We build crop-spraying drones for a large farm-machinery manufacturer, which sells them under its own name and reopens our price every year.
It now wants an electric spraying drone for field crops and orchards that one operator can drive to the field, unfold and fly.

1. Carry 40 litres (40 kg) of spray liquid. With the tank full, hover for 0.12 hours on one charge, drawing no more than 12.5 kW.
2. Weigh no more than 60 kg with its battery and an empty tank.
3. Lift at least 1.6 times its loaded weight, for gusts and hard stops. If one motor stops, it must still come down under control.
4. With rotors turning, stay within 3.5 m wide and 3.1 m long. Stand no more than 0.85 m high.
5. Pack down by hand, without tools, to 1.4 by 1.3 m and 1.0 m high, for a pickup bed.
6. Spray at least 10 litres a minute, with a droplet size that the operator can change in flight.
7. Tell the operator in flight how much liquid is left.
8. Take a filling nozzle 80 mm across, keep leaves and lumps out, and drain on the ground.
9. Withstand pesticides, sun and 0 to 40 °C. It is washed down daily, so the electrics need protection to IPX6K.
10. Let one person change the battery without tools. It must suit our customer's chargers, 52.2 V nominal.
11. Hold its height over the crop and sense obstacles ahead and behind, also at night.
12. We need 20,000 a year. This is a middle-priced machine and the cost of every piece counts. Where units are bought in, we want to be able to change supplier without new tooling.

## Design

**What each corner must lift**

I budget 50 kg with battery, so 90 kg loaded. Four lifting corners carry 90 × 9.81 / 4 = 221 N each in hover. I size each for 400 N at full thrust, which is 1.8 times the loaded weight. Pieces and wires come to an estimated 56.2 kg, which leaves 1.7 times.

**Lift inside 3.5 by 3.1 m**

| Layout | Result |
|---|---|
| Four single rotors | Fewest parts, but a stopped motor loses a whole corner |
| Eight rotors in a ring | A regular ring 3.1 m across takes rotors of 0.91 m at most; ideal hover power 7.4 kW, and eight arms to fold |
| Four coaxial pairs, 1,372 mm | Ideal hover power 6.9 kW, taking each pair as one disc; four arms |

I choose the pairs. Front and rear shafts stand 1,440 mm apart, so neighbouring discs clear by 68 mm. At 55 % overall efficiency, 6.9 kW becomes 12.5 kW, or 239 A.

**Arms that pass each other when folded**

Folded, the front tips reach 467 mm behind the aircraft's middle and the rear tips 375 mm ahead of it. In one plane the arms would collide beside the tank. I cant the hinge bolts: front arms fold back and down, rear arms forward and up, leaving their tips 438 mm apart in height.

The arms are 50 × 2 mm carbon tubes. Full thrust acts 659 mm beyond the front root's sleeve: 264 N m over a section modulus of 3,480 mm³ gives 76 MPa.

The cant makes thrust press the front arms onto their stops, but try to fold the rear ones. There 400 N × 0.218 × 0.685 m = 60 N m, or 0.9 kN in a lock 66 mm from the bolt. An over-centre lever pulls a steel link to 1.2 kN, set on an eccentric roller. A sensor blocks arming until it sees the lever shut.

**Motors and blades**

Each rotor has a direct outrunner of 48 rpm/V, which gives 60 / (2π × 48) = 0.2 N m per ampere. Hover needs an estimated 8 N m at 1,430 rpm. Full thrust needs 8 × 1.81 = 14.5 N m and 73 A. The motor gives 9 N m steadily and 17 at peak, and its controller 120 A. Two 6805 bearings, 48 mm apart, run on a fixed hollow spindle. Its 16 mm bore lets hose and leads pass through the lower rotor.

Blades fold on 16 mm posts. A clamp plate joins both posts' free ends.

**A tank that can be weighed**

A flow meter alone loses count if the tank is part-filled. I therefore hang the tank on three 50 kg load cells and keep the meter for dosing. The belly passes between the side beams with about 6 mm free each side as moulded. Full and warm, an estimated 2 mm remains.

**From sump to droplets**

Pressure nozzles tie droplet size to flow, so I use two spinning discs whose speed is set separately. At 6 L/min and 14,000 rpm, a disc of 40 mm radius needs 0.1 kg/s × 0.04² × 1,466 = 0.235 N m; its motor gives 0.25. Two magnetically driven pumps need no shaft seal. Their vane tips run at 17 m/s, worth about 1.5 bar.

**Frame, pieces and processes**

Two cast end frames close two extruded beams into a ring round the tank. At 20,000 a year, tooling pays for nearly every shape.

| Pieces | Material | Process and what it asks |
|---|---|---|
| End frames, forks, roots, levers, motor bases, carriers, bells | Aluminium A380 | Die-cast with draft; working faces and bores machined |
| Beams, cross member, battery guides | Aluminium 6063-T6 | Extruded; screw ports in the beams and cross member |
| Leg hoops, braces | Aluminium 6061-T6 | Tube, hoops bent at one radius |
| Spindles; lance nuts and caps | Aluminium 7075-T6; 6061-T6 | Turned |
| Lock links | Stainless 304 | Stamped and folded |
| Blades, pump cans, impellers | PPS-GF40 | Moulded |
| Lances, leg sockets, tees, arm holders | PA6-GF30 | Moulded |
| Tank; pump mount, bungs, pegs | HDPE | Blow-moulded; moulded and welded on |
| Pump body; cap, strainer | PP-GF30; PP | Moulded |
| Nose, chin and tail covers | ASA | Moulded, wall 2.2 mm |
| Battery case and lid | PC-ABS V0 | Moulded |

Arm tubes, stators, magnet rings, controllers, bearings, cells, radars, cameras, lights, load cells and flow meter are bought.

**Power, leads and hoses**

The battery is 14 cells, 52.2 V and 36 Ah. With 30 Ah it would last only 0.116 h at 12.5 kW and 1 kW of spray gear. The larger cells fill the same case at about 300 Wh a litre and add about 2.2 kg. Its connector has six 60 A blades a pole; hover at the estimated weight puts 44 A on each. The power board feeds the rear arms directly, and the front arms through cables inside the beams. Each arm's harness crosses its hinge in a loop through a 32 mm hole, then runs inside the tube. Flight and spray electronics have separate converters and fuses.

**Assembly and service**

The frame ring comes first, then load cells, legs, boards and body wiring. Arms arrive with their motors fitted and hang on one bolt each. The tank drops in with its pumps; blades, lances, nose and tail covers and battery follow. To clean the pumps, the flow meter comes off first, then two M4 screws release both pumps and expose the outlet filter.

**Check against the brief**

| Need | Verdict |
|---|---|
| 40 L | To be tested: estimated 40.3 L, including 0.6 L of swelling; as moulded that leaves 39.7 L, so the tank's shoulders must grow by at least 0.3 L |
| 0.12 h hover | Missed once a landing reserve is kept: at the estimated weight, 1,879 Wh / 13.8 kW = 0.136 h to empty cells, and 0.127 h with 1 kW of spray gear running, but 0.109 h with a fifth in reserve. Once hover draws 12.5 kW, the battery just reaches it, without margin: 1,879 Wh × 0.8 / 12.5 kW = 0.12 h. With the spray gear running it gives 0.111 h, so it needs cells of about 39 Ah, which add about 1 kg and need a case about 20 mm taller |
| 12.5 kW | Missed on the estimated weight: no margin on the 50 kg budget, and about 13.8 kW at 56.2 kg empty. Rotors must grow to 1,500 mm, on longer arms and with stronger motors, as hover then takes about 9.3 N m: 13.8 × 1,372 / 1,500 = 12.6 kW. The limit is met only up to 55.5 kg empty, so pieces must also lose weight until the whole aircraft is within it; the 55 % efficiency is still to be measured |
| 60 kg empty | To be weighed on the first one: the budget is 50 kg, but pieces and wires add up to an estimated 56.2 kg before the changes named here |
| 1.6 times weight | 1.8 on the budget, 1.7 at the estimated 56.2 kg empty; to be tested |
| One motor stopped | To be tested: that corner still gives about 200 N, the opposite one drops to match, and the other two rise to about 270 N; the lone motor then runs near its peak torque, so the aircraft must land at once |
| Working size | Met: 3.15 m wide, 2.81 m long, 0.77 m high, of the 3.5, 3.1 and 0.85 m allowed; with 1,500 mm rotors at the same clearance, about 3.47 m wide and 3.06 m long |
| Packed size | Met, with hand levers: about 1.1 by 1.2 m, 0.86 m high, against 1.4 by 1.3 m and 1.0 m; the longer arms and blades add about 0.12 m to the length, 0.06 m to the width and 0.03 m to the height |
| 10 L/min, droplet size | To be tested; discs sized for 12 L/min |
| Liquid left | Load cells and an empty switch fitted; accuracy to be tested |
| Filling, draining | Met: 92 mm clear at the strainer's floor for the 80 mm nozzle, slots 1.5 mm wide; drain plug in the sump |
| Pesticides, sun, 0 to 40 °C | To be tested: ASA, PC-ABS and PA6 pieces in the pesticides used, these and the HDPE tank under UV light, motors and cells at both temperatures |
| IPX6K | Missed: covers shed spray but are open at arms, legs and camera. Both boards must be potted, with the barometer left open behind a membrane, the stators' windings encapsulated, and the battery, all modules and plugs sealed, at extra cost, then tested with jets |
| Battery change, 52.2 V | Met for the change, by one latch and a handle, with about 14 kg to lift, and for the voltage; the plug must still be matched to the customer's chargers |
| Height, obstacles, night | Radars, cameras and lights fitted; to be tested |
| Cost | Not costed: every piece must be priced at 20,000 a year, and the customer asked for a target, before release |
| Change of supplier | Partly met: bearings, tubes and screws are standard; radars, cameras and modules fit their own moulded seats, and need adapter plates cut from sheet instead, with the lens openings in them, so that a new make changes only the plate. Motors, speed controllers, lights, pump and atomizer drives and flow meter also fit cast or moulded seats; second makes with the same fits must be found |

The castings are my main worry. At full thrust the front frame reaches an estimated 155 MPa and the arm root 140, against a yield of about 160. None has been tested for fatigue. Both must be thickened until full thrust on the longer arms gives at most 160 / 1.5 = 107 MPa, then fatigue-tested; this adds weight. Blade flutter is estimated above 2,600 rpm, against about 1,920 at full thrust; for the 1,500 mm rotors both must be worked out anew. The tank's wall and its gap to the beams must be measured on first mouldings.

The model that follows doesn't have these changes yet. Castings, rotors, motors, battery, tank volume, weight, cost and sealing hold up its release; the adapter plates and second makes can wait until moulds are ordered.

design.py (build123d, millimetres) builds the pieces and their assembly, and ends with product, the parts list, where each made piece names the folder of its shop programs. Its other words: bodies: what moves as one, the first standing still; joins: how the copies of a body hold; joints: a tree, each at 0 in the pose drawn; stops: copies that meet at the end of a range; order: each copy with the way it comes from, and how far; show: about six seconds of the product at work; bends: pressed aside as the other moves; limbs: a latch, tab or flap that bends as part of its piece; carries: the load of its use; yearly: how many are made in a year; spec: the ratings, loads, sizes and flows of such a product; drives: what moves each axis; tools: tool points with their payload; balances: it walks, flies, swims or balances; harnesses: wires and cables with their ends, holds and runs, cut to length. Part 1 of 5:

FILE: design.py
"""Crop sprayer with eight rotors in four coaxial pairs, folding arms and a 40 litre tank. The nose points to -y."""

import functools
import math
from collections import defaultdict, namedtuple

from build123d import *


SIDES = (-1, 1)
CAST_DRAFT, MOULD_DRAFT, BOSS_DRAFT = 2, 1, 3
SHUT_DRAFT = 3  # the edges of notches lean, where a mould's halves shut on each other
CORNER_R, RIB_ROOT_R = 1.2, 0.8  # inside corners of mouldings: between walls, and at ribs and bosses
CLEAR = {3: 3.4, 4: 4.5, 5: 5.5, 6: 6.6, 8: 9}  # ISO 273 medium
PILOT, TAPPING_CLEAR, BOSS_D = 2.3, 3.2, 6  # for 2.9 mm tapping screws

# Frame: two die-cast end frames on two beams that rise toward the tail
WEB_Y, FRONT_Z, REAR_Z = 265, 490, 560
FRAME_HALF, FRAME_WALL, END_WALL, FRAME_R, TAPPED_WALL = 195, 3, 7, 6, 6
End = namedtuple("End", "way z half_h depth splay roll pitch leg_x leg_depth arm fold rake")
FRONT = End(way=-1, z=FRONT_Z, half_h=50, depth=80, splay=7, roll=8.6, pitch=14, leg_x=170, leg_depth=41, arm=785, fold=116, rake=4.5)
REAR = End(way=1, z=REAR_Z, half_h=48, depth=112, splay=2, roll=-10, pitch=-12, leg_x=164, leg_depth=40, arm=685, fold=122, rake=3)  # its upper rotors pass over the tail
FORK_DEPTH = 40  # from the web to the middle of the fork's seat
BEAM_X, BEAM_W, BEAM_H, BEAM_WALL, BEAM_CORNER = 168, 24, 70, 1.8, 2
PORT_Z, PORT_D, PORT_LOBE = 29, 5, 5  # screw ports for M6
BEAM_SLOPE = math.degrees(math.atan2(REAR_Z - FRONT_Z, 2 * WEB_Y))
BEAM_LENGTH = math.hypot(2 * WEB_Y, REAR_Z - FRONT_Z)
BEAM_PAD, BEAM_WINDOW, RIVET_NUT_D, RIVET_NUT_THREAD = 6.5, (18.4, 38.4, 6.2), 6, (3.5, 8)
CORNER_WEB, CORNER_RAMP = 5, (136, 144)  # the web thickens toward its corners, where the beams' screws pull on it
CROSS_HALF = BEAM_X - BEAM_W / 2
CROSS_Y, CROSS_Z, CROSS_W, CROSS_H, CROSS_PORT = 96, 537, 14, 40, 14
GUIDE_TOP, GUIDE_H, GUIDE_SCREW_Y, GUIDE_SCREW_Z = 590, 110, 36, 549
GUIDE_HALF = [(0, 44), (0, 24), (-19, 24), (-19, 11), (-10, 11), (-10, 0), (-12.5, 0), (-12.5, 8.5), (-21.5, 8.5), (-21.5, 26.5), (-2.5, 26.5), (-2.5, 44)]
BRACKET_LEGS, BRACKET_T, BRACKET_L = (30, 60), 4, 64
HOOK_T, HOOK_WEB, HOOK_WALL, HOOK_FOOT, HOOK_SCREW = 20, 2.6, 2.4, 4, 15.5
Hook = namedtuple("Hook", "y outline foot screw ribs")  # the folded tubes lie in them; ribs: a point and an angle
HOOK = Hook(78, [(0, 1), (57.2, 46, 8), (57.2, 118.5, 22), (84, 118.5, 3), (84, 125.5, 3), (39, 131, 32), (22, 54, 10), (0, 33)], (5, 30), 20, [(18, 34, -45), (38, 58, 10), (42, 82, -15), (52, 110, -40)])
REST = Hook(-150, [(0, -2), (0, -52, 20), (40, -112, 24), (100, -112, 3), (100, -105, 3), (53.8, -105, 24), (53.8, -40, 6)], (-31, -5), -17, [(27, -50, 0), (38, -72, 20)])
BUFFER_X, BUFFER_D, BUFFER_H, BUFFER_STEM = 88.5, 18, 14.3, 5  # the front tubes snap past a rubber buffer; weight keeps the rear ones in their hooks

# Landing gear
LEG_D, LEG_WALL, LEG_BEND, LEG_SPLAY, LEG_RAKE = 28, 1.5, 52, 6.5, 11
FOOT_Y, ARCH_Y, ARCH_Z = (-258, 240), (-164, 146), 93
SOCKET_L, SOCKET_WALL, SOCKET_FLANGE, SOCKET_T, SOCKET_SCREWS, LEG_TOP, LEG_BOLT = 58, 3.5, (38, 76, 9), 4.5, [(0, -25), (0, 32)], 8, 40
BRACE_D, BRACE_WALL, BRACE_Z = 18, 1.5, {FRONT: 96, REAR: 248}
TEE_HALF, TEE_REACH, TEE_WALL, TEE_SLIT, BRACE_END, BRACE_BOLT = 20, 46, 3, 0.6, 19, 34

# Arm hinge. The fork has X out of its seat and Z along the main bolt; root and lock have X along the arm
PIVOT, OPEN_ANGLE, TUBE_OFFSET = (34, -14), 40, 20
FORK_BASE, FORK_GAP, EAR_TOP, EAR_BOSS, FORK_SCREW, CABLE_HOLE, EAR_FOOT = 8, 33, 37.5, 40, (23, 26), 32, 1.5
DOWEL_D, DOWEL_L, DOWEL_AT = 6, 16, 25  # a round and a diamond pin locate the fork, and share the arm's twist with the screws' friction
DIAMOND_PLAY, DIAMOND_LAND, DIAMOND_WAIST = 0.04, 1.5, 4.6  # it takes up 0.08 each way in the holes' distance
ARM_BUNDLE = {FRONT: 15, REAR: 18}  # the harness across
FORK_HALF, FORK_KNUCKLE, EAR_CORNERS = 32, (48, 16), [(46, 10, 4), (46, 77, 8), (29.5, 73, 8)]  # ear corners in the arm's axes
STOCK = 0.5  # left on cast faces that are machined
MAIN_BOLT, LINK_BOLT, BUSH_D, BUSH_FLANGE, BUSH_L = 10, 8, 12, 18, 7
CHEEK_IN, CHEEK_OUT, CHEEK_R, CHEEK_DRAFT, STOP_X, ROOT_FLANGE, ROOT_END, TUBE_START = 26, 31.9, 14, 1.3, 46, 6, 126, 56
FLANGE_Y, FLANGE_Z, SLEEVE_R, ROOT_THROAT = (-17, 52), 38, 29.5, 45
LOCK_Y, LINK_X, CATCH_X, LEVER_X, CATCH_EAR, CATCH_FACE = 66, 36, 76, 94, (20, 24.5), (67, 50, 9)
CATCH_Y = LOCK_Y + 1.5  # outside the link's line of pull, so that load holds the lever shut
ROLLER_BORE, ROLLER_D, LEVER_PIN, LINK_T, LINK_HALF, LINK_BACK, LEVER_HALF = 6.1, 12, 5, 2, 18, 92, 15.5
ECCENTRIC, TOMMY_HOLE = 0.8, (2.5, 4)  # the roller is turned until the link pulls 1.2 kN (thrust asks 0.9 at most), and its bolt clamps it
SEAT_WRAP, CAM_R = 3, 8  # the lever's cam stretches the link 0.09 more before its seat drops onto the roller
LINK_WEB = (44, 112)
LINK_SIDE = [(44, 88), (43, 84, 2), (28, 72, 6), (28, 62, 6), (33, 46, 2), (41, 46, 2), (42, 57, 1.5), (47, 57, 1.5), (48, 52, 1.5), (55, 52, 3), (66, 62, 3), (68, 74.5, 5), (83, 74.5, 5), (86, 59, 4), (101, 59, 6), (112, 74, 4), (112, 88)]
LEVER_OUTLINE = [(82.5, 72.5, 1), (80.9, 69, 3), (81.2, 66, 4), (79.2, 62.2, 0.8), (83, 59.5, 2), (99, 59.5, 6), (116, 56, 6), (118.5, 48.25, 1.5), (124, 48.25, 1.5), (126, 54, 2), (158, 54, 20), (172, 60, 1.5), (170, 64, 1.5), (157, 59, 20), (122, 61, 20), (98, 72.5, 7)]
LEVER_POCKET = [(99.5, 61.7, 1.2), (117, 58, 3), (120.5, 52, 0.8), (124, 57.5, 1), (99.5, 69.3, 1.2)]
LEVER_OPEN, LINK_OPEN, SPACER_L, ROLLER_L = 62.5, 15.8, 14.8, 2 * CATCH_EAR[0] - 0.1
DETECTOR_X, DETECTOR_SIZE, DETECTOR_SCREW, DETECTOR_FOOT, DETECTOR_PAD = 108, (8, 10, 7), 8.5, 4, (49.9, 27, 114)  # 1.8 under the shut lever; it sees 3
TUBE_D, TUBE_WALL, GLUE_GAP = 50, 2, 0.1
RIVET_D, RIVET_HOLE, RIVET_SEAT, RIVET_GRIP, ROOT_RIVET = 4.8, 4.9, 29.1, 6.4, 70  # two rivets clock each bonded end of a tube

# Arm tip: Z along the motors, X outward
BASE_HALF, BASE_R, BASE_BORE, BASE_FLANGE_R, BASE_FLANGE_T = 44, 25, 44, 34, 6.5
TUBE_END, SLEEVE_END, TIP_RIVET, BASE_WINDOW = 30, 78, 54, (28, 30, 9)
MOTOR_SCREW_R, GUARD_SCREW_Z, GUARD_BOSS = 28, 26, 30
GUARD_PAD, GUARD_SHOULDER, GUARD_HEAD = 5.5, (6, 4), 11  # the screws seat on their shoulders and squeeze the foam by a quarter
GUARD_R, GUARD_BAND, GUARD_HALF, GUARD_LIP, GUARD_WALL, GUARD_MOUTH = 77, 22, 51, 53.5, 11, (46, 36)
SADDLE_FROM, SADDLE_L, SADDLE_HALF, SADDLE_FACE, SADDLE_WALL = 80, 104, 23, 28.5, 2
ESC_T, ESC_FIN, ESC_LAMP, ESC_SCREWS = 15, 9, 13, ((40, 18), (-30, -18))
HOOD_X, HOOD_SCREW, HOOD_WALL = (35, 72), 43, 1.6

# Motor: z = 0 on the base's face
STATOR_D, STATOR_BORE, STATOR_Z, STATOR_H, END_TURN, SLOTS, POLES = 100, 74, 12, 33, 4, 36, 42
YOKE_D, YOKE_BORE, YOKE_Z, MAGNET_BORE = 110, 106, (9, 50), 101
CARRIER_R, CARRIER_T, SPIGOT_H, VENT_R, VENT_D = 53, 3, 3, 45, 11
SPINDLE_D, SPINDLE_BORE, SPINDLE_HEAD, SPINDLE_SHOULDER, SPINDLE_END = 25, 16, 29, 77, 88
THREAD_D, THREAD_PITCH, RELIEF_D, RELIEF_W, PRESS = 22, 1.5, 19.8, 3.15, 0.04
BEARING_D, BEARING_W, BEARING_Z, INNER_RING = 37, 7, (14, 62), 28.8  # 6805 to ISO 15
BEARING_SEAT, JOURNAL_D = BEARING_D - 0.02, SPINDLE_D - 0.01  # N7 for the rings that turn; g6, so that the bell slides on and off
SPINDLE_FIT, BEARING_SPACER = 25.5, (28, 25.2, BEARING_Z[1] - BEARING_Z[0] - BEARING_W)  # the journals pass the carrier untouched
CLIP_GROOVE, CLIP_T, CLIP_SLOT = 23.9, 1.2, 1.3  # DIN 471, 25 x 1.2
RIM_R, BELL_UNDER, BELL_TOP, HUB_R, BOSS_R, FINS = 66, 53, 56, 21.5, 24, 24
BLADE_PIVOT, POST_D, WASHER_D, WASHER_T, ROOT_R, ROOT_T, ROOT_WEB = 42, 16, 32, 1, 17, 14, 5
SPIGOT_HOLE, SPIGOT_PLAY = 11, 0.1  # the play takes up the scatter of the posts' distance
POST_FOOT, POST_SPIGOT, POST_RIB = 1, (SPIGOT_HOLE - SPIGOT_PLAY, 2.8), (22, 2.5)  # the clamp ties both posts together by their spigots
WAVE_D, WAVE_T, WAVE_FITTED = 24, 0.3, 1  # a wave washer sets the blade's friction, about 0.6 N m
CLAMP_Z, CLAMP_T, CLAMP_HOLE = BELL_TOP + ROOT_T + 2 * WASHER_T + WAVE_FITTED, 3, 30
CLAMP_OUTLINE = [(-57, -13, 11), (0, -25, 40), (57, -13, 11), (57, 13, 11), (0, 25, 40), (-57, 13, 11)]  # unscrewed and turned across, it frees both blades
CAP_D, CAP_H = 28, 19

# Blades: distance from the pivot, chord, thickness, angle of the upper rotor
ROTOR_D, CONING, EDGE_LAND, CAMBER, LOWER_PITCH, BLADE_FOLD = 1372, 3, 1, 0.035, 1.1, 100.25
BLADE_ROWS = [(18, 34, 6.1, 0), (50, 44, 6.1, 4), (90, 62, 6.1, 15), (135, 79, 6.2, 19), (190, 84, 6.2, 17), (280, 75, 6.1, 13), (400, 61, 5.9, 10), (520, 48, 4.8, 8), (605, 38, 3.4, 7), (ROTOR_D / 2 - BLADE_PIVOT, 28, 2.4, 6.5)]
ROTOR_ANGLES = {(FRONT, -1): (-48, -72), (FRONT, 1): (-48, -35), (REAR, -1): (-52, 55), (REAR, 1): (55, -68)}  # from +x, upper and lower
STOW_ASIDE = {FRONT: (12, 20), REAR: (-8, -25)}  # folded blades point a little outward

# Spray lance and atomizer
NUT_D, NUT_L, NUT_SPIGOT, NUT_SPIGOT_L, NUT_GROOVE = 40, 46, 26, 20, (23, 8, 4)
LANCE_R, LANCE_WALL, LANCE_KNEE, LANCE_BEND, LANCE_SLIT, LANCE_TURN = 15.5, 2.5, -205, 30, 0.6, 5
ATOMIZER_AT, ATOMIZER_LEAN, POD_R, POD_Z, POD_RIBS = (-90, 0, -324), 6, 26, (16, 92), (16, 42)
SPIN_MOTOR_D, SPIN_MOTOR_H, SPIN_SHAFT, SPIN_FLAT = 40, 48, 6, 2.5
GALLERY_D, GALLERY_Z, FEED_Z, FEED_D, FEED_BORE = (32, 22), (5, 14), 10, 7, 4.5  # the spray liquid cools the motor on its way to the disc
VALVE_X, VALVE_D, VALVE_Z, HOSE_D, HOSE_BORE, HOSE_PORT_D = 36, 16, (18, 42), 8, 6, 16
DISC_R, DISC_VANES, DISC_TEETH = 40, 12, 36
EAR_D, EAR_T = 9.6, 5
LANCE_EARS = [(19.5, -178), (-19.5, -178), (-113, -259), (-117, -295), (-36, -299)]

# Tank: outlines across (x, z) at the parting, ends in y, and facets (a point, the way that they face)
TANK_PARTING, TANK_WALL, TANK_BLEND, LEDGE_Z = -82, 3, 5, 590
Lump = namedtuple("Lump", "outline ends facets radius")
WAIST = 145  # the belly narrows between the beams: full and warm, it swells, and must still hang free to be weighed
BELLY = Lump([(-128, 296), (128, 296), (147, 322), (153, 390), (WAIST, 640), (-WAIST, 640), (-153, 390), (-147, 322)], (-230, 80),
             [((s * 118, -230, 0), (s, -1, 0)) for s in SIDES] + [((0, -230, 314), (0, -1, -1))] + [((s * 146, 80, 440), (s * 10, 2, -2.5)) for s in SIDES], 16)
DRAIN_AT, DRAIN_DIP, INLET_L = (0, -22, 225), 15, 37
SUMP = Lump([(-52, 204), (52, 204), (102, 238), (126, 330), (-126, 330), (-102, 238)], (-214, -12),
            [((0, -176, 204), (0, -5, -2)), ((0, -176, 210), (0, -1, -7)), (DRAIN_AT, (0, 1, -math.tan(math.radians(DRAIN_DIP))))] + [((s * 84, -214, 296), (s * 5, -5, -3)) for s in SIDES], 8)
SADDLE_Z, TANK_BACK = 681, 102  # 40 L stay under the neck, with air shut in the left shoulder above the saddle
BRIDGE = Lump([(-100, LEDGE_Z - 3), (100, LEDGE_Z - 3), (100, SADDLE_Z), (-100, SADDLE_Z)], (-262, TANK_BACK - 3), [((0, -262, 648), (0, -1, 2))], 10)
SHOULDER = Lump([(20, LEDGE_Z), (202, LEDGE_Z), (202, 666), (170, 706), (62, 706), (20, 662)], (-259, TANK_BACK),
                [((0, -257, 650), (0, -2, 5)), ((165, -257, 0), (1, -1, 0))], 15)
NECK_AT, NECK_D, NECK_TOP = (122, TANK_PARTING), 110, 745
NECK_LEAD, NECK_TOOTH, NECK_ARC, NECK_RIDGE_Z = 5, (2, 1.2, 3.2), (-25, 665), -12.5  # tooth: depth, crest, root
THREAD_LUGS, THREAD_LUG_ARC, LUG_WINDOW = (360, 450, 540, 630), 40, 41  # the cap's thread is interrupted; one turn frees it
CAP_R, CAP_SKIRT, CAP_WALL, CAP_PLAY, CAP_LUGS = 60, 17, 2.5, 0.4, 8
STRAINER_RIM, GASKET_LIP, GASKET_FITTED, VALVE_HOLE = 1.5, 2, 1.35, 12
BASKET_D = NECK_D - 2 * TANK_WALL - 0.6  # the neck's bore centres the strainer
BUNG_D, BUNG_H, BUNG_PILOT, BUNG_HOLE, BUNG_THREAD, BUNG_SEAL, BUNG_FITTED = 29, 8, 2.5, 24, 20, 2, 1.6  # M20 x 1.5, spin-welded, for float switch and drain
PEG_D, PEG_L, PEG_AT = 14, 9, 20  # one in each swivel pad: the front one holds the tank across, the others fore and aft
GATE_FLAT = 0.6  # it keeps the stub of the peg's gate clear of the pad
MOUNT_PLAN, MOUNT_T, MOUNT_H, MOUNT_BORE, MOUNT_SCREW = [(9, -27, 6), (40, -7, 6), (40, 7, 6), (9, 27, 6)], 3, 13, 25, 20.5
FILTER_L, FILTER_RIM, INLET_NOSE, INLET_CORD, INSERT_L = 55, 1.5, (21, 3.4), 2.5, 8
CELL_H, CELL_PAD, CELL_PLATE, CELL_SCREW, CELL_Y = 28, 3, (60, 20, 6), 21, (-246, 52.5)
VOLUTE_R, VOLUTE_Z, PUMP_FLANGE_R, PUMP_WALL, PUMP_SCREW_R = 22, (30, 46), 33, 3, 29
FLANGE_ROOT_R = 0.5  # as far as the screws' washers
INLET_R, OUTLET_AT, OUTLET_END, METER_SCREW, STRUT_X, STRUT_D = 8.5, (36, 14), 44, 14, 31.5, 7.5
CAN_R, CAN_END, PUMP_PIN, PUMP_PIN_L, HUB_FLAT, PUMP_MOTOR_R, PUMP_END = 12, 69, 4, 22.5, 4.2, 23, 122
METER_SIZE, METER_Y, METER_BOSS = (100, 28, 36), 34, 22

# Nose and tail covers: plans (x, y) at the parting, ends in z, and facets
COVER_WALL, NOSE_PARTING, TAIL_PARTING, TOWER_D = 2.2, 440, 512, 13
NOSE = Lump([(-200, -230), (-200, -464), (-182, -490), (182, -490), (200, -464), (200, -230)], (395, 566),
            [((0, -488, 517), (0, -1, 1.1)), ((0, -490, 436), (0, -1, -1)), ((0, -470, 417), (0, -1, -3))]
            + [f for s in SIDES for f in (((s * 198, 0, 524), (s, 0, 1)), ((s * 200, 0, 434), (s * 4, 0, -5)), ((s * 190, -474, 516), (s, -0.8, 1.1)))], 6)
SNOUT = Lump([(-80, -400), (-80, -488), (-47, -552), (47, -552), (80, -488), (80, -400)], (408, 569),
             [((0, -549, 524), (0, -3, 2)), ((0, -552, 436), (0, -3, -5))] + [((s * 64, -514, 526), (s * 7, -3, 3)) for s in SIDES], 6)
HUMP = Lump([(-100, -244), (-100, -440), (100, -440), (100, -244)], (520, 610), [((0, -432, 566), (0, -2, 3))] + [((s * 90, 0, 566), (s, 0, 1.1)) for s in SIDES], 10)
TAIL = Lump([(-180, 230), (180, 230), (180, 388), (130, 420), (-130, 420), (-180, 388)], (480, 628.5),
            [((0, 416, 600), (0, 1, 1.2))] + [((s * 152, 376, 627.5), (s * 7, 4, 22)) for s in SIDES], 6)  # its corners fall away under the rear rotors
NOSE_TOWERS, CHIN_TOWERS, TAIL_TOWERS = [(s * 120, y) for s in SIDES for y in (-285, -330)], [(s * 105, y) for s in SIDES for y in (-285, -330)], [(s * 103, 284) for s in SIDES]
TAIL_FLOOR = [(x, y, TAIL.radius) for x, y in TAIL.outline]
NOSE_TAB, FORK_NOTCH, REAR_FORK_NOTCH, SOCKET_NOTCH = (-425, 448), (163, -350, 546), (152, WEB_Y + REAR.depth + 2), 141.5
LIGHT_X, LIGHT_SIZE, LIGHT_FACE, LIGHT_SCREW = 158, (38, 22, 73), -492, (150, -462)
EYE_X, EYE_Y, EYE_Z, EYE_D, EYE_DROP = 57, -537, 492, 16, 21  # the lenses see 45 degrees past the snout
NOSE_VENT, LEAD_NOTCHES, LEAD_NOTCH, SPRAY_NOTCH = (6, 30, 2.5, (-506, 546)), (-160, -40, 160), (12, 8), (126, 16, 418)
CAMERA_AT, CAMERA_SLOT, CAMERA_EAR = (0, -496, 394), (26, -466, 458), (35, -484, 432)
RADAR_Y, RADAR_D, RADAR_BASE, RADAR_H, RADAR_SCREW, RADOME_WALL = -476, 76, 36, 128, 24, 2
RADAR_EAR, RADAR_LEAD = 48, -20  # the rear radar's screws and its lead
MODULE_X, MODULE_Y, MODULE_Z, MODULE_SIZE, MODULE_SCREW = 62, -378, 406, (84, 52, 20), 47

# Boards and their trays
SIGNAL_SIZE, SIGNAL_LUG, SIGNAL_SCREWS, BOARD_T, TRAY_WALL = (236, 74, 4), (128, 33), [(x, y) for x in (-112, -40, 40, 112) for y in (-31, 31)], 1.6, 2
SIGNAL_SEAT, SIGNAL_LIFT, AVIONICS_SIZE, AVIONICS_AT = 7.5, 9, (66, 46, 6), (0, -12)
DAMPER_D, DAMPER_WAIST, DAMPER_LIP, LUG_T = 11, 8.6, 2.5, 3  # the tray floats on four dampers
POWER_HALF = [(44, 0, 4), (60, 12, 4), (66, 36, 8), (84, 46, 8), (116, 46, 4), (148, 78, 3), (148, 98, 3)]
POWER_Y, POWER_Z, POWER_T, POWER_LUGS, POWER_LIFT = 275, 616, 2.5, [(72, 14), (166, 92)], 8
POWER_SCREWS = [(s * x, y) for s in SIDES for x, y in ((52, 28), (82, 90), (112, 53))] + [(0, 90)]
OUTLET_X, OUTLET_Y, OUTLET_SIZE, OUTLET_PIN, OUTLET_PIN_Y, BLADE_ROW = (-60, -20, 20, 60), 72, (20, 32, 16), 6, 6.5, 14
AERIAL_AT, AERIAL_D, AERIAL_H, TAIL_NOTCH = (146, 292), 44, 78, (147, 58)

# Battery
BATTERY_Y, BATTERY_SIZE, BATTERY_Z, BATTERY_STEP, BATTERY_WALL = 184, (266, 146, 14), (380, 636, 672), 5, 2.5
BATTERY_HEAD, CELLS_SIZE, LID_SCREWS = (124, 308), (236, 124, 232), [(s * 139.5, y) for s in SIDES for y in (-50, 50)]
RIB_TIP, RIB_Y, RIB_T = 143.3, 6.9, 3  # 0.2 of play in the guides
LATCH_X, LATCH_T, LATCH_W, LATCH_SCREWS, LATCH_OPEN = CROSS_HALF + GUIDE_HALF[4][0], 0.8, 30, (562, 578), 5  # 9 N at its tab frees the battery
LATCH_FOOT, LATCH_KNEE, LATCH_BEND, LATCH_FLARE, LATCH_TAB = 557, 648, 4, 25, 20
LATCH_GAP, LUG_REACH, LUG_H, LUG_RIBS, LATCH_WINDOW = 1.5, 5.5, 16, (-7.8, -2.6, 2.6, 7.8), (21, 20, 0.5, (0, BATTERY_Z[1] - 9.7))


# ---------------------------------------------------------------- sketches and features that many pieces share

X, Y, Z, ORIGIN = Vector(1, 0, 0), Vector(0, 1, 0), Vector(0, 0, 1), Vector(0, 0, 0)
CUT = Mode.SUBTRACT
UP = (Align.CENTER, Align.CENTER, Align.MIN)
Bore = namedtuple("Bore", "at along d depth kind", defaults=("plain",))  # kind: plain, ream or tap
PITCHES = {3: 0.5, 4: 0.7, 5: 0.8, 6: 1, 8: 1.25, BUNG_THREAD: THREAD_PITCH}


def tan(angle):
    return math.tan(math.radians(angle))


def polar(radius, angle):
    return radius * math.cos(math.radians(angle)), radius * math.sin(math.radians(angle))


def point(place, *at):
    return (place * Pos(*at)).position


def way(place, along):
    return point(place, along) - place.position


def facing(at, along):
    return Plane(Vector(at), z_dir=Vector(along)).location


def oblong(width, height, radius=0, at=(0, 0)):
    return [(at[0] + i * width / 2, at[1] + j * height / 2, radius) for i, j in ((-1, -1), (1, -1), (1, 1), (-1, 1))]


def both_halves(half):
    """An outline from its half at +x."""
    return half + [(-p[0], *p[1:]) for p in reversed(half)]


def anticlockwise(corners):
    area = sum(a[0] * b[1] - b[0] * a[1] for a, b in zip(corners, corners[1:] + corners[:1]))
    return corners if area > 0 else corners[::-1]


def outline(corners, plane=Plane.XY):
    """A sketch through corners (x, y) or (x, y, radius)."""
    with BuildSketch() as sketch:
        Polygon(*[p[:2] for p in anticlockwise(corners)], align=None)
        for x, y, radius in (p for p in corners if len(p) > 2 and p[2]):
            fillet(sketch.vertices().sort_by_distance((x, y, 0))[0], radius)
    return plane * sketch.face()


def half_section(corners, place=Location()):
    """A sketch through corners (r, z), to be revolved about Z."""
    return place * outline(corners, Plane.XZ)


def grown(corners, by):
    """The outline moved outward all round."""
    corners, moved = anticlockwise(corners), []
    for before, here, after in zip(corners[-1:] + corners, corners, corners[1:] + corners[:1]):
        a, b = (Vector(here[:2]) - Vector(before[:2])).normalized(), (Vector(after[:2]) - Vector(here[:2])).normalized()
        at = Vector(here[:2]) + (a + b).cross(Z) * (by / (1 + a.dot(b)))
        radius = max(here[2] + by * math.copysign(1, a.cross(b).Z), 0.3) if len(here) > 2 and here[2] else 0
        moved.append((at.X, at.Y, radius))
    return moved


def drafted(corners, start, *ends, draft=MOULD_DRAFT, plane=Plane.XY, radius=0, mode=Mode.ADD):
    """An extrusion that narrows by its draft from the level start to each end; radius rounds the edge there."""
    base = outline(corners, plane.offset(start))
    with BuildPart() as prism:
        for end in ends:
            pull = plane.z_dir * (end - start)
            straight = Solid.extrude(base, pull)
            walls = [f for f in straight.faces() if abs(f.normal_at().dot(plane.z_dir)) < 0.5]
            add(straight.draft(walls, Plane(plane.offset(start).origin, z_dir=pull), draft))
            if radius:
                fillet(prism.faces().sort_by(Axis(ORIGIN, pull))[-1].edges(), radius)
    if mode != Mode.PRIVATE:
        add(prism.part, mode=mode)
    return prism.solid()


def pin(at, along, d, length, draft=0):
    """A round boss or core pin, d across at its start."""
    plane = Plane(Vector(at), z_dir=Vector(along))
    return Solid.make_cone(d / 2, d / 2 - length * tan(draft), length, plane) if draft else Solid.make_cylinder(d / 2, length, plane)


def pilot(at, along, depth):
    """The core pin of a tapping screw's hole."""
    return pin(at, along, PILOT + 0.1, depth, 0.6)


def ring(outer, inner, z0, z1, mode=Mode.ADD):
    return revolve(half_section([(inner / 2, z0), (outer / 2, z0), (outer / 2, z1), (inner / 2, z1)]), Axis.Z, mode=mode)


def block(x, y, z, radius=0, mode=Mode.ADD):
    """A block between pairs of limits, its upright edges rounded."""
    return extrude(outline(oblong(abs(x[1] - x[0]), abs(y[1] - y[0]), radius, (sum(x) / 2, sum(y) / 2)), Plane.XY.offset(z[0])), z[1] - z[0], dir=Z, mode=mode)


def drill(bores):
    add([pin(Vector(b.at) - Vector(b.along), b.along, b.d, b.depth + 1) for b in bores], mode=CUT)


def faceted(lump, plane, parting, wall=0):
    """A body with flat facets and round edges, drafted both ways from its parting; with wall, the room inside it."""
    facets = [(plane.from_local_coords((0, 0, level)), plane.z_dir * sign) for level, sign in zip(lump.ends, SIDES)] + lump.facets
    with BuildPart() as body:
        drafted(grown(lump.outline, -lump.radius), parting, min(*lump.ends, parting) - 1, max(lump.ends) + 1, draft=CAST_DRAFT, plane=plane)
        for at, normal in facets:
            split(bisect_by=Plane(Vector(at), z_dir=Vector(normal)).offset(-lump.radius), keep=Keep.BOTTOM)
        offset(amount=lump.radius - wall, kind=Kind.ARC)
    return body.part


# ---------------------------------------------------------------- where the axes lie

def frame_place(end):
    """An end frame: Z out of its web toward nose or tail, Y up."""
    return Plane((0, end.way * WEB_Y, end.z), x_dir=X * -end.way, z_dir=Y * end.way).location


def flange_z(end, y, side):
    """The height of an end frame's upper (1) or lower (-1) face."""
    return end.z + side * (end.half_h + (abs(y) - WEB_Y) * tan(CAST_DRAFT))


def flange_place(end, x, y, side):
    return Plane((x, y, flange_z(end, y, side)), x_dir=X, z_dir=(0, -end.way * tan(CAST_DRAFT), side)).location


def beam_place(side, y=0):
    return Pos(side * BEAM_X, y, (FRONT_Z + REAR_Z) / 2 + y * tan(BEAM_SLOPE)) * Rot(BEAM_SLOPE, 0, 0)


def fork_place(end, side):
    """The main bolts are canted, so that the front arms fold back and down, and the rear ones forward and up."""
    out = Vector(side, -end.way * tan(end.splay), -tan(end.roll)).normalized()
    bolt = out.cross(Vector(0, end.way, tan(end.pitch)))
    return Plane((side * FRAME_HALF, end.way * (WEB_Y + FORK_DEPTH), end.z), x_dir=out, z_dir=bolt).location


ARM_IN_FORK = Pos(*PIVOT) * Rot(0, 0, OPEN_ANGLE)
ATOMIZER_IN_TIP = Pos(ATOMIZER_AT) * Rot(0, ATOMIZER_LEAN, 0)
FLIP = Rot(180, 0, 0)


def arm_place(end, side):
    return fork_place(end, side) * ARM_IN_FORK


def tip_place(end, side):
    arm = arm_place(end, side)
    along = way(arm, X)
    lean = math.asin(math.sin(math.radians(end.rake)) / math.hypot(along.X, along.Z)) + math.atan2(along.Z, abs(along.X))
    up = Vector(-side * math.sin(lean), 0, math.cos(lean))
    return Plane(point(arm, end.arm, TUBE_OFFSET, 0), x_dir=along - up * along.dot(up), z_dir=up).location


def tube_in_tip(end):
    """X along the tube; the motors lean inward."""
    return Rot(0, end.rake, 0)


def tube_place(end, side):
    return tip_place(end, side) * tube_in_tip(end) * Pos(-TUBE_END, 0, 0) * Rot(0, -90, 0)


def socket_place(end, side):
    """A leg socket on the end frame's underside: Z down, Y away from the tank."""
    return flange_place(end, side * end.leg_x, end.way * (WEB_Y + end.leg_depth), -1) * Rot(0, 0, 90 + 90 * end.way)


def leg_lean(hand):
    return Vector(hand * tan(LEG_SPLAY), tan(LEG_RAKE + CAST_DRAFT), 1).normalized()


def leg_axis(end, side):
    socket = socket_place(end, side)
    return socket.position, way(socket, leg_lean(-side * end.way))


def leg_point(end, side, z):
    top, down = leg_axis(end, side)
    return top + down * ((z - top.Z) / down.Z)


def across_leg(hand):
    return Y.cross(leg_lean(hand)).normalized() * hand


def tee_place(end, side):
    """A brace's tee: Y up the leg, the brace in the XY plane."""
    up = -leg_axis(end, side)[1]
    normal = (X * -side).cross(up)
    return Plane(leg_point(end, side, BRACE_Z[end]), x_dir=up.cross(normal), z_dir=normal).location


BRACE_IN_TEE = way(tee_place(FRONT, 1).inverse(), -X)
BRACKET_TOP = BRIDGE.outline[0][1] + (TANK_PARTING - CELL_Y[0]) * tan(CAST_DRAFT) - CELL_H
BRACKET_SCREWS = [(s * 20, FRONT_Z + 28) for s in SIDES]
REAR_RADAR = flange_place(REAR, 0, WEB_Y + 62, -1)
HOSE_PORTS = {s: flange_place(REAR, s * 85, WEB_Y + 45, -1) for s in SIDES}


def bores_at(place, spots, d, depth, kind="plain", into=Location()):
    """Holes down the Z of a place, in the coordinates of the piece that stands at into."""
    local = into.inverse() * place
    return [Bore(point(local, *spot), way(local, -Z), d, depth, kind) for spot in spots]


def pair(x=0, y=0):
    return [(-x, -y), (x, y)]


FORK_SCREWS = [p[:2] for p in oblong(*(2 * v for v in FORK_SCREW))]


# ---------------------------------------------------------------- frame

def frame_body(end, wall=0, end_wall=0, web=0):
    """A tray that widens toward its rim, with canted ends for the forks; with walls, the room inside it."""
    with BuildPart() as body:
        block((-300, 300), (-100, 100), (web or wall, end.depth + wall))
        for side in SIDES:
            split(bisect_by=Plane((0, side * end.half_h, 0), z_dir=(0, -side, tan(CAST_DRAFT))).offset(wall))
            split(bisect_by=Plane((side * FRAME_HALF, 0, FORK_DEPTH), z_dir=(-side, tan(end.roll), tan(end.splay))).offset(end_wall))
        fillet([e for e in body.edges() if abs((e % 0).Z) > 0.9], FRAME_R - wall)
        if wall:
            fillet(body.edges().group_by(Axis.Z)[0], 1.5)
    return body.part


def frame_room(end):
    """The room in an end frame, whose web is thicker in the corners."""
    foot, head = CORNER_RAMP
    with BuildPart() as room:
        add(frame_body(end, FRAME_WALL, END_WALL))
        for side in SIDES:
            split(bisect_by=Plane((side * foot, 0, FRAME_WALL), z_dir=(side * (FRAME_WALL - CORNER_WEB), 0, head - foot)))
        add(frame_body(end, FRAME_WALL, END_WALL, CORNER_WEB))
    return room.part


def beam_seats(end):
    """Where the heads of the beam screws bear."""
    along = way(beam_place(1), Y) * end.way
    rise = PORT_Z / math.cos(math.radians(BEAM_SLOPE))
    return [facing(Vector(s * BEAM_X, end.way * WEB_Y, end.z + k * rise) + along * BEAM_PAD, along) for s in SIDES for k in SIDES]


def tail_notch():
    """The opening under the power board's outlets."""
    half, start = TAIL_NOTCH
    corners = both_halves([(half - 2, start, 6), (half, REAR.depth + 1)])
    return extrude(outline(corners, Plane.XZ.offset(-REAR.half_h + 6)), 16, dir=Y, mode=Mode.PRIVATE)


def flange_screws(end):
    """The tapped holes in the upper (1) and lower (-1) flange: x, y and side."""
    if end is FRONT:
        return [(*at, 1) for at in NOSE_TOWERS] + [(*at, -1) for at in CHIN_TOWERS]
    return [(*at, 1) for at in TAIL_TOWERS] + [(s * x, POWER_Y + y, 1) for s in SIDES for x, y in POWER_LUGS]


def thread_ribs(end):
    """Ribs inside the flanges give each tapped hole one and a half diameters of thread."""
    radar = [(x, REAR_RADAR.position.Y, -1) for x, _ in pair(x=RADAR_EAR)] if end is REAR else []
    for (x, side), y in {(x, side): abs(y) - WEB_Y for x, y, side in flange_screws(end) + radar}.items():
        level = lambda depth, wall: (side * (end.half_h + depth * tan(CAST_DRAFT) - wall), depth)
        section = outline([level(1, 1), level(y + 6, 1), level(y + 6, TAPPED_WALL), level(1, TAPPED_WALL)], Plane.YZ.offset(x))
        plan = outline([(x - 4 - y * tan(1.2), 0), (x - 4, y + 7), (x + 4, y + 7), (x + 4 + y * tan(1.2), 0)], Plane.XZ)
        add(extrude(section, 10, both=True, mode=Mode.PRIVATE) & extrude(plan, 70, both=True, mode=Mode.PRIVATE))


@functools.cache
def frame_casting(end):
    local = frame_place(end).inverse()
    with BuildPart() as frame:
        add(frame_body(end))
        add(frame_room(end), mode=CUT)
        for seat in (local * s for s in beam_seats(end)):
            pad = pin((seat.position.X, seat.position.Y, 1), Z, 15, 8, BOSS_DRAFT + 2)
            add(pad.split(Plane(seat), Keep.BOTTOM))
        for side in SIDES:
            drafted(oblong(*BEAM_WINDOW, (side * BEAM_X, 0)), CORNER_WEB + 1, -1, draft=6, mode=CUT)
        thread_ribs(end)
        if end is FRONT:
            add([pin((x, z - FRONT_Z, 1), Z, 9, TAPPED_WALL - 1, BOSS_DRAFT + 2) for x, z in BRACKET_SCREWS])
            add([pin((x, y, 1), Z, DAMPER_D, SIGNAL_SEAT - 1, BOSS_DRAFT + 1) for x, y, _ in oblong(*(2 * v for v in SIGNAL_LUG))])
        else:
            add(tail_notch(), mode=CUT)
    return frame.part


def frame_bores(end):
    here, through, bores = frame_place(end), FRAME_WALL + 2, []
    upright = lambda x, y, side: facing((x, y, flange_z(end, y, side)), Z * side)
    for side in SIDES:
        seat = fork_place(end, side) * Plane.YZ.location
        bores += bores_at(seat, FORK_SCREWS, CLEAR[6], END_WALL + 1, into=here) + bores_at(seat, pair(x=DOWEL_AT), DOWEL_D, END_WALL + 1, "ream", here)
        bores += bores_at(seat, [(0, 0)], CABLE_HOLE, END_WALL + 1, into=here)
        bores += bores_at(socket_place(end, side), SOCKET_SCREWS, CLEAR[5], through, into=here)
    for seat in beam_seats(end):
        bores += bores_at(seat, [(0, 0)], CLEAR[6], BEAM_PAD + 1, into=here)
    if end is FRONT:
        bores += [Bore((x, y, SIGNAL_SEAT), -Z, 4, SIGNAL_SEAT + 2, "tap") for x, y, _ in oblong(*(2 * v for v in SIGNAL_LUG))]
        bores += [Bore((x, z - FRONT_Z, 0), Z, 4, TAPPED_WALL + 2, "tap") for x, z in BRACKET_SCREWS]
    else:
        bores += bores_at(REAR_RADAR, pair(x=RADAR_EAR), 4, TAPPED_WALL + 2, "tap", here)
        for side in SIDES:
            bores += bores_at(flange_place(REAR, side * AERIAL_AT[0], AERIAL_AT[1], 1), [(0, 0)], 12.5, through, into=here)
            bores += bores_at(HOSE_PORTS[side], [(0, 0)], HOSE_PORT_D, through, into=here)
    return bores + [b for at in flange_screws(end) for b in bores_at(upright(*at), [(0, 0)], 4, TAPPED_WALL + 2, "tap", here)]


def end_frame(end):
    with BuildPart() as frame:
        add(frame_casting(end))
        drill(frame_bores(end))
    return frame.part


def make_front_frame():
    return end_frame(FRONT)


def make_rear_frame():
    return end_frame(REAR)


def ported_section(width, height, port):
    """A hollow extrusion with a screw port at top and bottom: its outline and its voids."""
    w, h, t, c, lobe = width / 2, height / 2, BEAM_WALL, BEAM_CORNER, PORT_LOBE
    outer = both_halves([(w - c, -h), (w - 0.3 * c, -h + 0.3 * c), (w, -h + c), (w, h - c), (w - 0.3 * c, h - 0.3 * c), (w - c, h)])
    quarter = [(w - t, h - t), (lobe, h - t), (lobe, port - lobe / 2), (lobe / 2, port - lobe)] if w - t > 2 * lobe else [(w - t, port - lobe)]
    void = both_halves([(x, -z) for x, z in reversed(quarter)] + quarter)
    ports = [[(x, s * port + z) for x, z in (polar(PORT_D / 2, a) for a in range(0, 360, 20))] for s in SIDES]
    return outer, [void, *ports]


def hook_place(side, y):
    """On a beam's outer face: X outward, Y up."""
    return beam_place(side, y) * Plane((side * BEAM_W / 2, 0, 0), x_dir=X * side, z_dir=Y * -side).location


def cell_place(side):
    return beam_place(side, CELL_Y[1]) * Pos(0, 0, BEAM_H / 2) * Rot(0, 0, -90)


def rivet_seats(side):
    """Rivet nuts in a beam's walls, for the arm holders outside and the battery guide inside."""
    outside = [hook_place(side, hook.y) * Plane.YZ.location * Pos(hook.screw, s * HOOK_SCREW) for hook in (HOOK, REST) for s in SIDES]
    return outside + [facing((side * CROSS_HALF, BATTERY_Y + k * GUIDE_SCREW_Y, GUIDE_SCREW_Z), X * -side) for k in SIDES]


def cross_seats(side):
    """The cross member's screws bear inside the beam, and are reached through its outer wall."""
    return [facing((side * (CROSS_HALF + BEAM_WALL), CROSS_Y, CROSS_Z + k * CROSS_PORT), X * side) for k in SIDES]


def beam_bores(side):
    here, wall = beam_place(side), BEAM_WALL + 1
    bores = [Bore((0, e * BEAM_LENGTH / 2 + z * tan(BEAM_SLOPE), z), Y * -e, 6, 17, "tap") for e in SIDES for z in (-PORT_Z, PORT_Z)]
    for seat in rivet_seats(side):
        bores += bores_at(seat, [(0, 0)], RIVET_NUT_D, wall, into=here)
    for seat in cross_seats(side):
        bores += bores_at(seat, [(0, 0, BEAM_W - BEAM_WALL)], 11, wall, into=here) + bores_at(seat, [(0, 0)], CLEAR[6], wall, into=here)
    return bores + bores_at(cell_place(side), pair(x=CELL_SCREW), 4, BEAM_H / 2 - PORT_Z + PORT_LOBE + 2, "tap", here)


def side_beam(side):
    outer, voids = ported_section(BEAM_W, BEAM_H, PORT_Z)
    with BuildPart() as beam:
        extrude(outline(outer, Plane.XZ), BEAM_LENGTH, both=True)
        extrude([outline(v, Plane.XZ) for v in voids], BEAM_LENGTH, both=True, mode=CUT)
        for e in SIDES:  # mitred to the upright webs
            split(bisect_by=Plane((0, e * BEAM_LENGTH / 2, 0), z_dir=Vector(0, 1, -tan(BEAM_SLOPE)) * e), keep=Keep.BOTTOM)
        drill(beam_bores(side))
    return beam.part


def make_left_beam():
    return side_beam(-1)


def make_right_beam():
    return side_beam(1)


CROSS_BORES = [Bore((s * CROSS_HALF, 0, k * CROSS_PORT), X * -s, 6, 17, "tap") for s in SIDES for k in SIDES]


def make_cross_member():
    outer, voids = ported_section(CROSS_W, CROSS_H, CROSS_PORT)
    with BuildPart() as member:
        extrude(outline(outer, Plane.YZ), CROSS_HALF, both=True)
        extrude([outline(v, Plane.YZ) for v in voids], CROSS_HALF, both=True, mode=CUT)
        drill(CROSS_BORES)
    return member.part


GUIDE_OUTLINE = GUIDE_HALF[:5] + [(x, -y) for x, y in GUIDE_HALF[4::-1] + GUIDE_HALF[:6:-1]] + GUIDE_HALF[7:]
GUIDE_SCREWS = [Bore((0, k * GUIDE_SCREW_Y, GUIDE_SCREW_Z - GUIDE_TOP), -X, CLEAR[4], 3.5) for k in SIDES]
GUIDE_BORES = GUIDE_SCREWS + [Bore((LATCH_X - CROSS_HALF, 0, z - GUIDE_TOP), -X, CLEAR[3], 3.5) for z in LATCH_SCREWS]


def make_battery_guide():
    with BuildPart() as guide:
        extrude(outline(GUIDE_OUTLINE), GUIDE_H, dir=-Z)
        drill(GUIDE_BORES)
    return guide.part


BRACKET_BORES = [Bore((x, 0, BRACKET_TOP - z), Y, CLEAR[4], BRACKET_T + 1) for x, z in BRACKET_SCREWS] + [Bore((s * CELL_SCREW, CELL_Y[0] + WEB_Y, 0), Z, 4, BRACKET_T + 2, "tap") for s in SIDES]


def make_cell_bracket():
    (shelf, back), t = BRACKET_LEGS, BRACKET_T
    with BuildPart() as bracket:
        extrude(outline([(0, 0), (shelf, 0), (shelf, t), (t, t), (t, back), (0, back)], Plane.YZ), BRACKET_L / 2, both=True)
        drill(BRACKET_BORES)
    return bracket.part


def hook_moulding(hook):
    inside = [(x, y, r if r > CORNER_R else 0) for x, y, r in grown(hook.outline, -HOOK_WALL)]
    with BuildPart() as truss:
        drafted(hook.outline, 0, HOOK_T / 2, draft=0.6)
        drafted(oblong(HOOK_FOOT, hook.foot[1] - hook.foot[0], 0, (HOOK_FOOT / 2, sum(hook.foot) / 2)), 0, HOOK_SCREW + 6.5, draft=0.6)
        with BuildPart(mode=Mode.PRIVATE) as pockets:
            drafted(inside, HOOK_T / 2, HOOK_WEB / 2)
            split(bisect_by=Plane((HOOK_FOOT, 0, 0), z_dir=(1, 0, tan(0.6))))
            for x, y, angle in hook.ribs:
                drafted(oblong(70, HOOK_WALL), 0, HOOK_T / 2, plane=Plane((x, y, 0), x_dir=polar(1, angle)), mode=CUT)
        for k, pocket in enumerate(pockets.solids().sort_by(Axis.X, reverse=True)):  # the first one runs out in the narrow lip
            add(pocket.fillet(CORNER_R if k else RIB_ROOT_R, pocket.edges() - pocket.edges().group_by(Axis.Z)[-1]), mode=CUT)
        mirror(about=Plane.XY)
    return truss.part


REST_LIP = REST.outline[4][1] - REST.outline[3][1]
BUFFER = facing((BUFFER_X, REST.outline[4][1], 0), Y)


def hook_bores(hook):
    screws = [Bore((0, hook.screw, s * HOOK_SCREW), X, CLEAR[4], HOOK_FOOT + 1) for s in SIDES]
    return screws + (bores_at(BUFFER, [(0, 0)], BUFFER_STEM, REST_LIP + 1) if hook is REST else [])


def arm_holder(hook):
    with BuildPart() as holder:
        add(hook_moulding(hook))
        drill(hook_bores(hook))
    return holder.part


def make_arm_hook():
    return arm_holder(HOOK)


def make_arm_rest():
    return arm_holder(REST)


def make_arm_buffer():
    r, body = BUFFER_STEM / 2, BUFFER_D / 2
    with BuildPart() as buffer:
        revolve(half_section([(0, BUFFER_H), (body, BUFFER_H, body - 0.2), (body, 0), (r, 0), (r, -REST_LIP), (r + 0.8, -REST_LIP), (r - 1, -REST_LIP - 3), (0, -REST_LIP - 3)]), Axis.Z)
    return buffer.part


# ---------------------------------------------------------------- landing gear

def hoop_corners(side):
    tops = [top + down * LEG_TOP for top, down in (leg_axis(FRONT, side), leg_axis(REAR, side))]
    front, rear = (leg_point(end, side, LEG_D / 2) for end in (FRONT, REAR))
    arch_x = leg_point(FRONT, side, ARCH_Z).X
    return [tops[0], front, Vector(front.X, FOOT_Y[0], front.Z), *(Vector(arch_x, y, ARCH_Z) for y in ARCH_Y), Vector(rear.X, FOOT_Y[1], rear.Z), rear, tops[1]]


def cross_bore(centre, along, across, d):
    return Bore(centre + along * (across / 2), -along, d, across + 1)

def hoop_bores(side):
    bores = []
    for end in (FRONT, REAR):
        (top, down), tee = leg_axis(end, side), tee_place(end, side)
        bores.append(cross_bore(top + down * LEG_BOLT, way(socket_place(end, side), across_leg(-side * end.way)), LEG_D, CLEAR[5]))
        bores.append(cross_bore(point(tee, 0, TEE_HALF / 2, 0), way(tee, Z), LEG_D, CLEAR[4]))
    return bores


@functools.cache
def make_right_hoop():
    corners = hoop_corners(1)
    with BuildPart() as hoop:
        with BuildLine() as path:
            last = corners[0]
            for before, here, after in zip(corners, corners[1:], corners[2:]):
                a, b = (here - before).normalized(), (after - here).normalized()
                lead = LEG_BEND * tan(a.get_angle(b) / 2)
                Line(last, here - a * lead)
                TangentArc(here - a * lead, last := here + b * lead, tangent=a)
            Line(last, corners[-1])
        with BuildSketch(Plane(corners[0], z_dir=corners[1] - corners[0])):
            Circle(LEG_D / 2)
            Circle(LEG_D / 2 - LEG_WALL, mode=CUT)
        sweep(path=path.wire())
        drill(hoop_bores(1))
    return hoop.part


def mirrored(piece, plane):
    with BuildPart() as other:
        mirror(piece, about=plane)
    return other.part


def make_left_hoop():
    return mirrored(make_right_hoop(), Plane.YZ)


SOCKET_D = LEG_D + 2 * SOCKET_WALL + 2
SOCKET_ACROSS = SOCKET_D - 2 * (LEG_BOLT + LEG_TOP) * tan(MOULD_DRAFT)


def socket_moulding(hand):
    down = leg_lean(hand)
    with BuildPart() as socket:
        drafted(oblong(*SOCKET_FLANGE), 0, SOCKET_T, draft=17)
        add(pin(down * -LEG_TOP, down, SOCKET_D, SOCKET_L + LEG_TOP, MOULD_DRAFT))
        split(bisect_by=Plane.XY)
        add([pin(down * LEG_TOP, down, LEG_D + 0.1, SOCKET_L, -0.5), pin(down * -LEG_TOP, down, LEG_D - 3.4, 3 * LEG_TOP, -MOULD_DRAFT)], mode=CUT)
    return socket.part


def socket_bores(hand):
    return [Bore((*at, 0), Z, CLEAR[5], SOCKET_T + 1) for at in SOCKET_SCREWS] + [cross_bore(leg_lean(hand) * LEG_BOLT, across_leg(hand), SOCKET_ACROSS, CLEAR[5])]


def make_right_socket():
    with BuildPart() as socket:
        add(socket_moulding(1))
        drill(socket_bores(1))
    return socket.part


def make_left_socket():
    return mirrored(make_right_socket(), Plane.YZ)


TEE_LEG, TEE_BRACE = LEG_D + 2 * TEE_WALL, BRACE_D + 2 * TEE_WALL
TEE_BORES = [cross_bore(Y * (TEE_HALF / 2), Z, TEE_LEG + 0.6, CLEAR[4]), cross_bore(BRACE_IN_TEE * BRACE_BOLT, Z, TEE_BRACE + 0.6, CLEAR[4])]


@functools.cache
def make_right_tee_shell():
    """Two shells are bolted together through leg and brace."""
    tip, root = BRACE_IN_TEE * (TEE_REACH - 4), TEE_HALF - 1
    with BuildPart() as shell:
        add([pin(Y * -TEE_HALF, Y, TEE_LEG, 2 * TEE_HALF), pin(ORIGIN, BRACE_IN_TEE, TEE_BRACE, TEE_REACH)])
        drafted([(12, -root), (19, -root), (tip.X, tip.Y - 11), (tip.X, tip.Y + 11), (19, root), (12, root)], 0, 2.5, draft=BOSS_DRAFT)  # gussets
        add([pin(b.at, b.along, 9, 3, -BOSS_DRAFT) for b in TEE_BORES])
        add([pin(Y * -TEE_REACH, Y, LEG_D + 0.04, 2 * TEE_REACH), pin(ORIGIN, BRACE_IN_TEE, BRACE_D + 0.04, 2 * TEE_REACH)] + [pin(b.at, b.along, b.d + 0.1, 5, MOULD_DRAFT) for b in TEE_BORES], mode=CUT)
        for out, reach in ((Y, TEE_HALF), (-Y, TEE_HALF), (BRACE_IN_TEE, TEE_REACH)):
            split(bisect_by=Plane(out * reach, z_dir=-out - Z * tan(MOULD_DRAFT)))
        split(bisect_by=Plane.XY.offset(TEE_SLIT / 2))
    return shell.part


def make_left_tee_shell():
    return mirrored(make_right_tee_shell(), Plane.XY)


def brace_half(end):
    return leg_point(end, 1, BRACE_Z[end]).X - BRACE_END


def brace_bores(end):
    return [cross_bore(X * (s * (brace_half(end) + BRACE_END - BRACE_BOLT)), way(tee_place(end, 1), Z), BRACE_D, CLEAR[4]) for s in SIDES]


def brace(end):
    with BuildPart() as tube:
        with BuildSketch(Plane.YZ):
            Circle(BRACE_D / 2)
            Circle(BRACE_D / 2 - BRACE_WALL, mode=CUT)
        extrude(amount=brace_half(end), both=True)
        drill(brace_bores(end))
    return tube.part


def make_front_brace():
    return brace(FRONT)


def make_rear_brace():
    return brace(REAR)


# ---------------------------------------------------------------- arm hinge and lock

LINK_PIVOT = tuple(point(ARM_IN_FORK, LINK_X, LOCK_Y, 0))[:2]
FORK_OUTLINE = [(0, -FORK_HALF), (FORK_KNUCKLE[0], -FORK_HALF, FORK_KNUCKLE[1]), *((*tuple(point(ARM_IN_FORK, x, y, 0))[:2], r) for x, y, r in EAR_CORNERS), (FORK_BASE + 2, FORK_HALF), (0, FORK_HALF)]
FORK_REACH = max(p[0] for p in FORK_OUTLINE)
FORK_BORES = [Bore((*PIVOT, EAR_BOSS), -Z, MAIN_BOLT, 2 * EAR_BOSS + 1, "ream")] + [Bore((*LINK_PIVOT, s * EAR_BOSS), Z * -s, LINK_BOLT, 12, "ream") for s in SIDES]
FORK_BORES += [Bore((0, *at), X, DOWEL_D - 0.02, FORK_BASE + 1, "ream") for at in pair(x=DOWEL_AT)]


def fork_core(reach=FORK_REACH + 5):
    """The room between the ears as cast."""
    gap = lambda x: FORK_GAP - 0.2 - (FORK_REACH - x) * tan(1.3)
    corners = [(FORK_BASE + STOCK, -gap(FORK_BASE), EAR_FOOT), (reach, -gap(reach)), (reach, gap(reach)), (FORK_BASE + STOCK, gap(FORK_BASE), EAR_FOOT)]
    return extrude(outline(corners, Plane.XZ), 200, both=True, mode=Mode.PRIVATE)


@functools.cache
def fork_casting():
    with BuildPart() as fork:
        drafted(grown([(p[0] or -STOCK, *p[1:]) for p in FORK_OUTLINE], FORK_GAP * tan(1)), 0, -EAR_TOP, EAR_TOP)
        for side in SIDES:
            face = side * (EAR_TOP - 0.5)
            add([pin((*at, face), Z * side, d, EAR_BOSS - EAR_TOP + 0.5, 20) for at, d in ((PIVOT, 26), (LINK_PIVOT, 16))])
            for rib in ([(8, -17, 1), (24, -16, 1), (24, -12, 1), (8, -11, 1)], [(41, -7, 1), (44, -9, 1), (60, 21, 3), (31, 59, 1), (28, 57, 1), (56, 21, 1)]):
                drafted(rib, face, side * (EAR_BOSS - 0.7), draft=10)
        add(fork_core(), mode=CUT)
    return fork.part


def make_hinge_fork():
    with BuildPart() as fork:
        add(fork_casting())
        split(bisect_by=Plane.YZ)
        extrude(outline(oblong(100, 2 * FORK_GAP, EAR_FOOT, (FORK_BASE + 50, 0)), Plane.XZ), 100, both=True, mode=CUT)
        drill([Bore((0, *at), X, d, FORK_BASE + 1) for at, d in [*((s, CLEAR[6]) for s in FORK_SCREWS), ((0, 0), CABLE_HOLE)]] + FORK_BORES)
    return fork.part


def make_diamond_pin():
    """Its round half is pressed into the fork; the other half bears in the frame on two lands, across the line of the pins."""
    r = (DOWEL_D - DIAMOND_PLAY) / 2
    land = math.sqrt(r**2 - (DIAMOND_LAND / 2) ** 2)
    with BuildPart() as dowel:
        ring(2 * r, 0, 0, DOWEL_L - FORK_BASE)
        extrude(outline(both_halves([(DIAMOND_LAND / 2, -DOWEL_D), (DIAMOND_LAND / 2, -land), (DIAMOND_WAIST / 2, 0), (DIAMOND_LAND / 2, land), (DIAMOND_LAND / 2, DOWEL_D)])), DOWEL_L, dir=Z, mode=Mode.INTERSECT)
        ring(DOWEL_D, 0, DOWEL_L - FORK_BASE, DOWEL_L)
    return dowel.part


CATCH_BOLT = cross_bore(Vector(CATCH_X, CATCH_Y + ECCENTRIC), Z, 2 * CATCH_EAR[1], ROLLER_BORE)
DETECTOR = Pos(DETECTOR_X, DETECTOR_PAD[0] - (DETECTOR_X - STOP_X) * tan(MOULD_DRAFT)) * Rot(0, 0, -MOULD_DRAFT) * Rot(-90, 0, 0)
ROOT_RIVETS = [Bore((ROOT_RIVET, TUBE_OFFSET, s * RIVET_SEAT), Z * -s, RIVET_HOLE, RIVET_GRIP) for s in SIDES]
ROOT_BORES = [Bore((0, 0, CHEEK_OUT), -Z, BUSH_D, 2 * CHEEK_OUT + 1, "ream"), CATCH_BOLT] + ROOT_RIVETS + bores_at(DETECTOR, pair(y=DETECTOR_SCREW), 3, 7.5, "tap")


def lug(plan, inner, outer, tip, slope):
    """A flat lug that grows out of the root's flange, thinning toward its tip."""
    fall = abs(tip - STOP_X) * tan(slope) * math.copysign(1, outer)
    side_view = outline([(STOP_X, inner), (tip, inner + fall), (tip, outer - fall), (STOP_X, outer)], Plane.XZ)
    add(extrude(outline(plan), 50, both=True, mode=Mode.PRIVATE) & extrude(side_view, 100, both=True, mode=Mode.PRIVATE))


@functools.cache
def root_casting():
    axis, depth = Vector(STOP_X, TUBE_OFFSET, 0), ROOT_END - TUBE_START
    top, wide, end = DETECTOR_PAD
    with BuildPart() as root:
        drafted(oblong(FLANGE_Y[1] - FLANGE_Y[0], 2 * FLANGE_Z, 4, (sum(FLANGE_Y) / 2, 0)), STOP_X, STOP_X + ROOT_FLANGE, draft=BOSS_DRAFT, plane=Plane.YZ)
        add(pin(axis, X, 2 * SLEEVE_R, ROOT_END - STOP_X, 1))
        drafted(oblong(12, wide, 0, (top - 6, 0)), STOP_X, end, plane=Plane.YZ)
        for side in SIDES:
            lug([(STOP_X, FLANGE_Y[0] + 1), (STOP_X, 46), (10, 28, 20), (-CHEEK_R, 7, CHEEK_R), (-CHEEK_R, -CHEEK_R, CHEEK_R)], side * CHEEK_IN, side * (CHEEK_OUT + 1.6), -CHEEK_R - 1, CHEEK_DRAFT)
            lug([(STOP_X, 32), (CATCH_X + 12, 34), (CATCH_X + 8, CATCH_Y + 8, 8), (STOP_X, CATCH_Y + 9.5)], side * (CATCH_EAR[0] - 1.5), side * (CATCH_EAR[1] + 1.5), CATCH_X + 13, 1.6)
        add(pin((ROOT_END, TUBE_OFFSET, 0), -X, TUBE_D - 0.4, depth - STOCK, 1.2), mode=CUT)
        add(pin(axis, X, ROOT_THROAT, 12, -3), mode=CUT)
    return root.part


def make_arm_root():
    with BuildPart() as root:
        add(root_casting())
        for side in SIDES:
            block((-20, STOP_X), (-30, 60), sorted((side * CHEEK_OUT, side * 40)), mode=CUT)
        start, foot, corner = CATCH_FACE
        for middle in (-sum(CATCH_EAR), 0, sum(CATCH_EAR)):  # both faces of the catch's ears
            extrude(outline(oblong(50, 2 * CATCH_EAR[0], corner, (foot + 25, middle)), Plane.YZ.offset(start)), 30, dir=X, mode=CUT)
        drill([Bore((ROOT_END, TUBE_OFFSET, 0), -X, TUBE_D + GLUE_GAP, ROOT_END - TUBE_START)] + ROOT_BORES)
        add(pin((ROOT_END, TUBE_OFFSET, 0), -X, TUBE_D + GLUE_GAP + 1, 1, 45), mode=CUT)
    return root.part
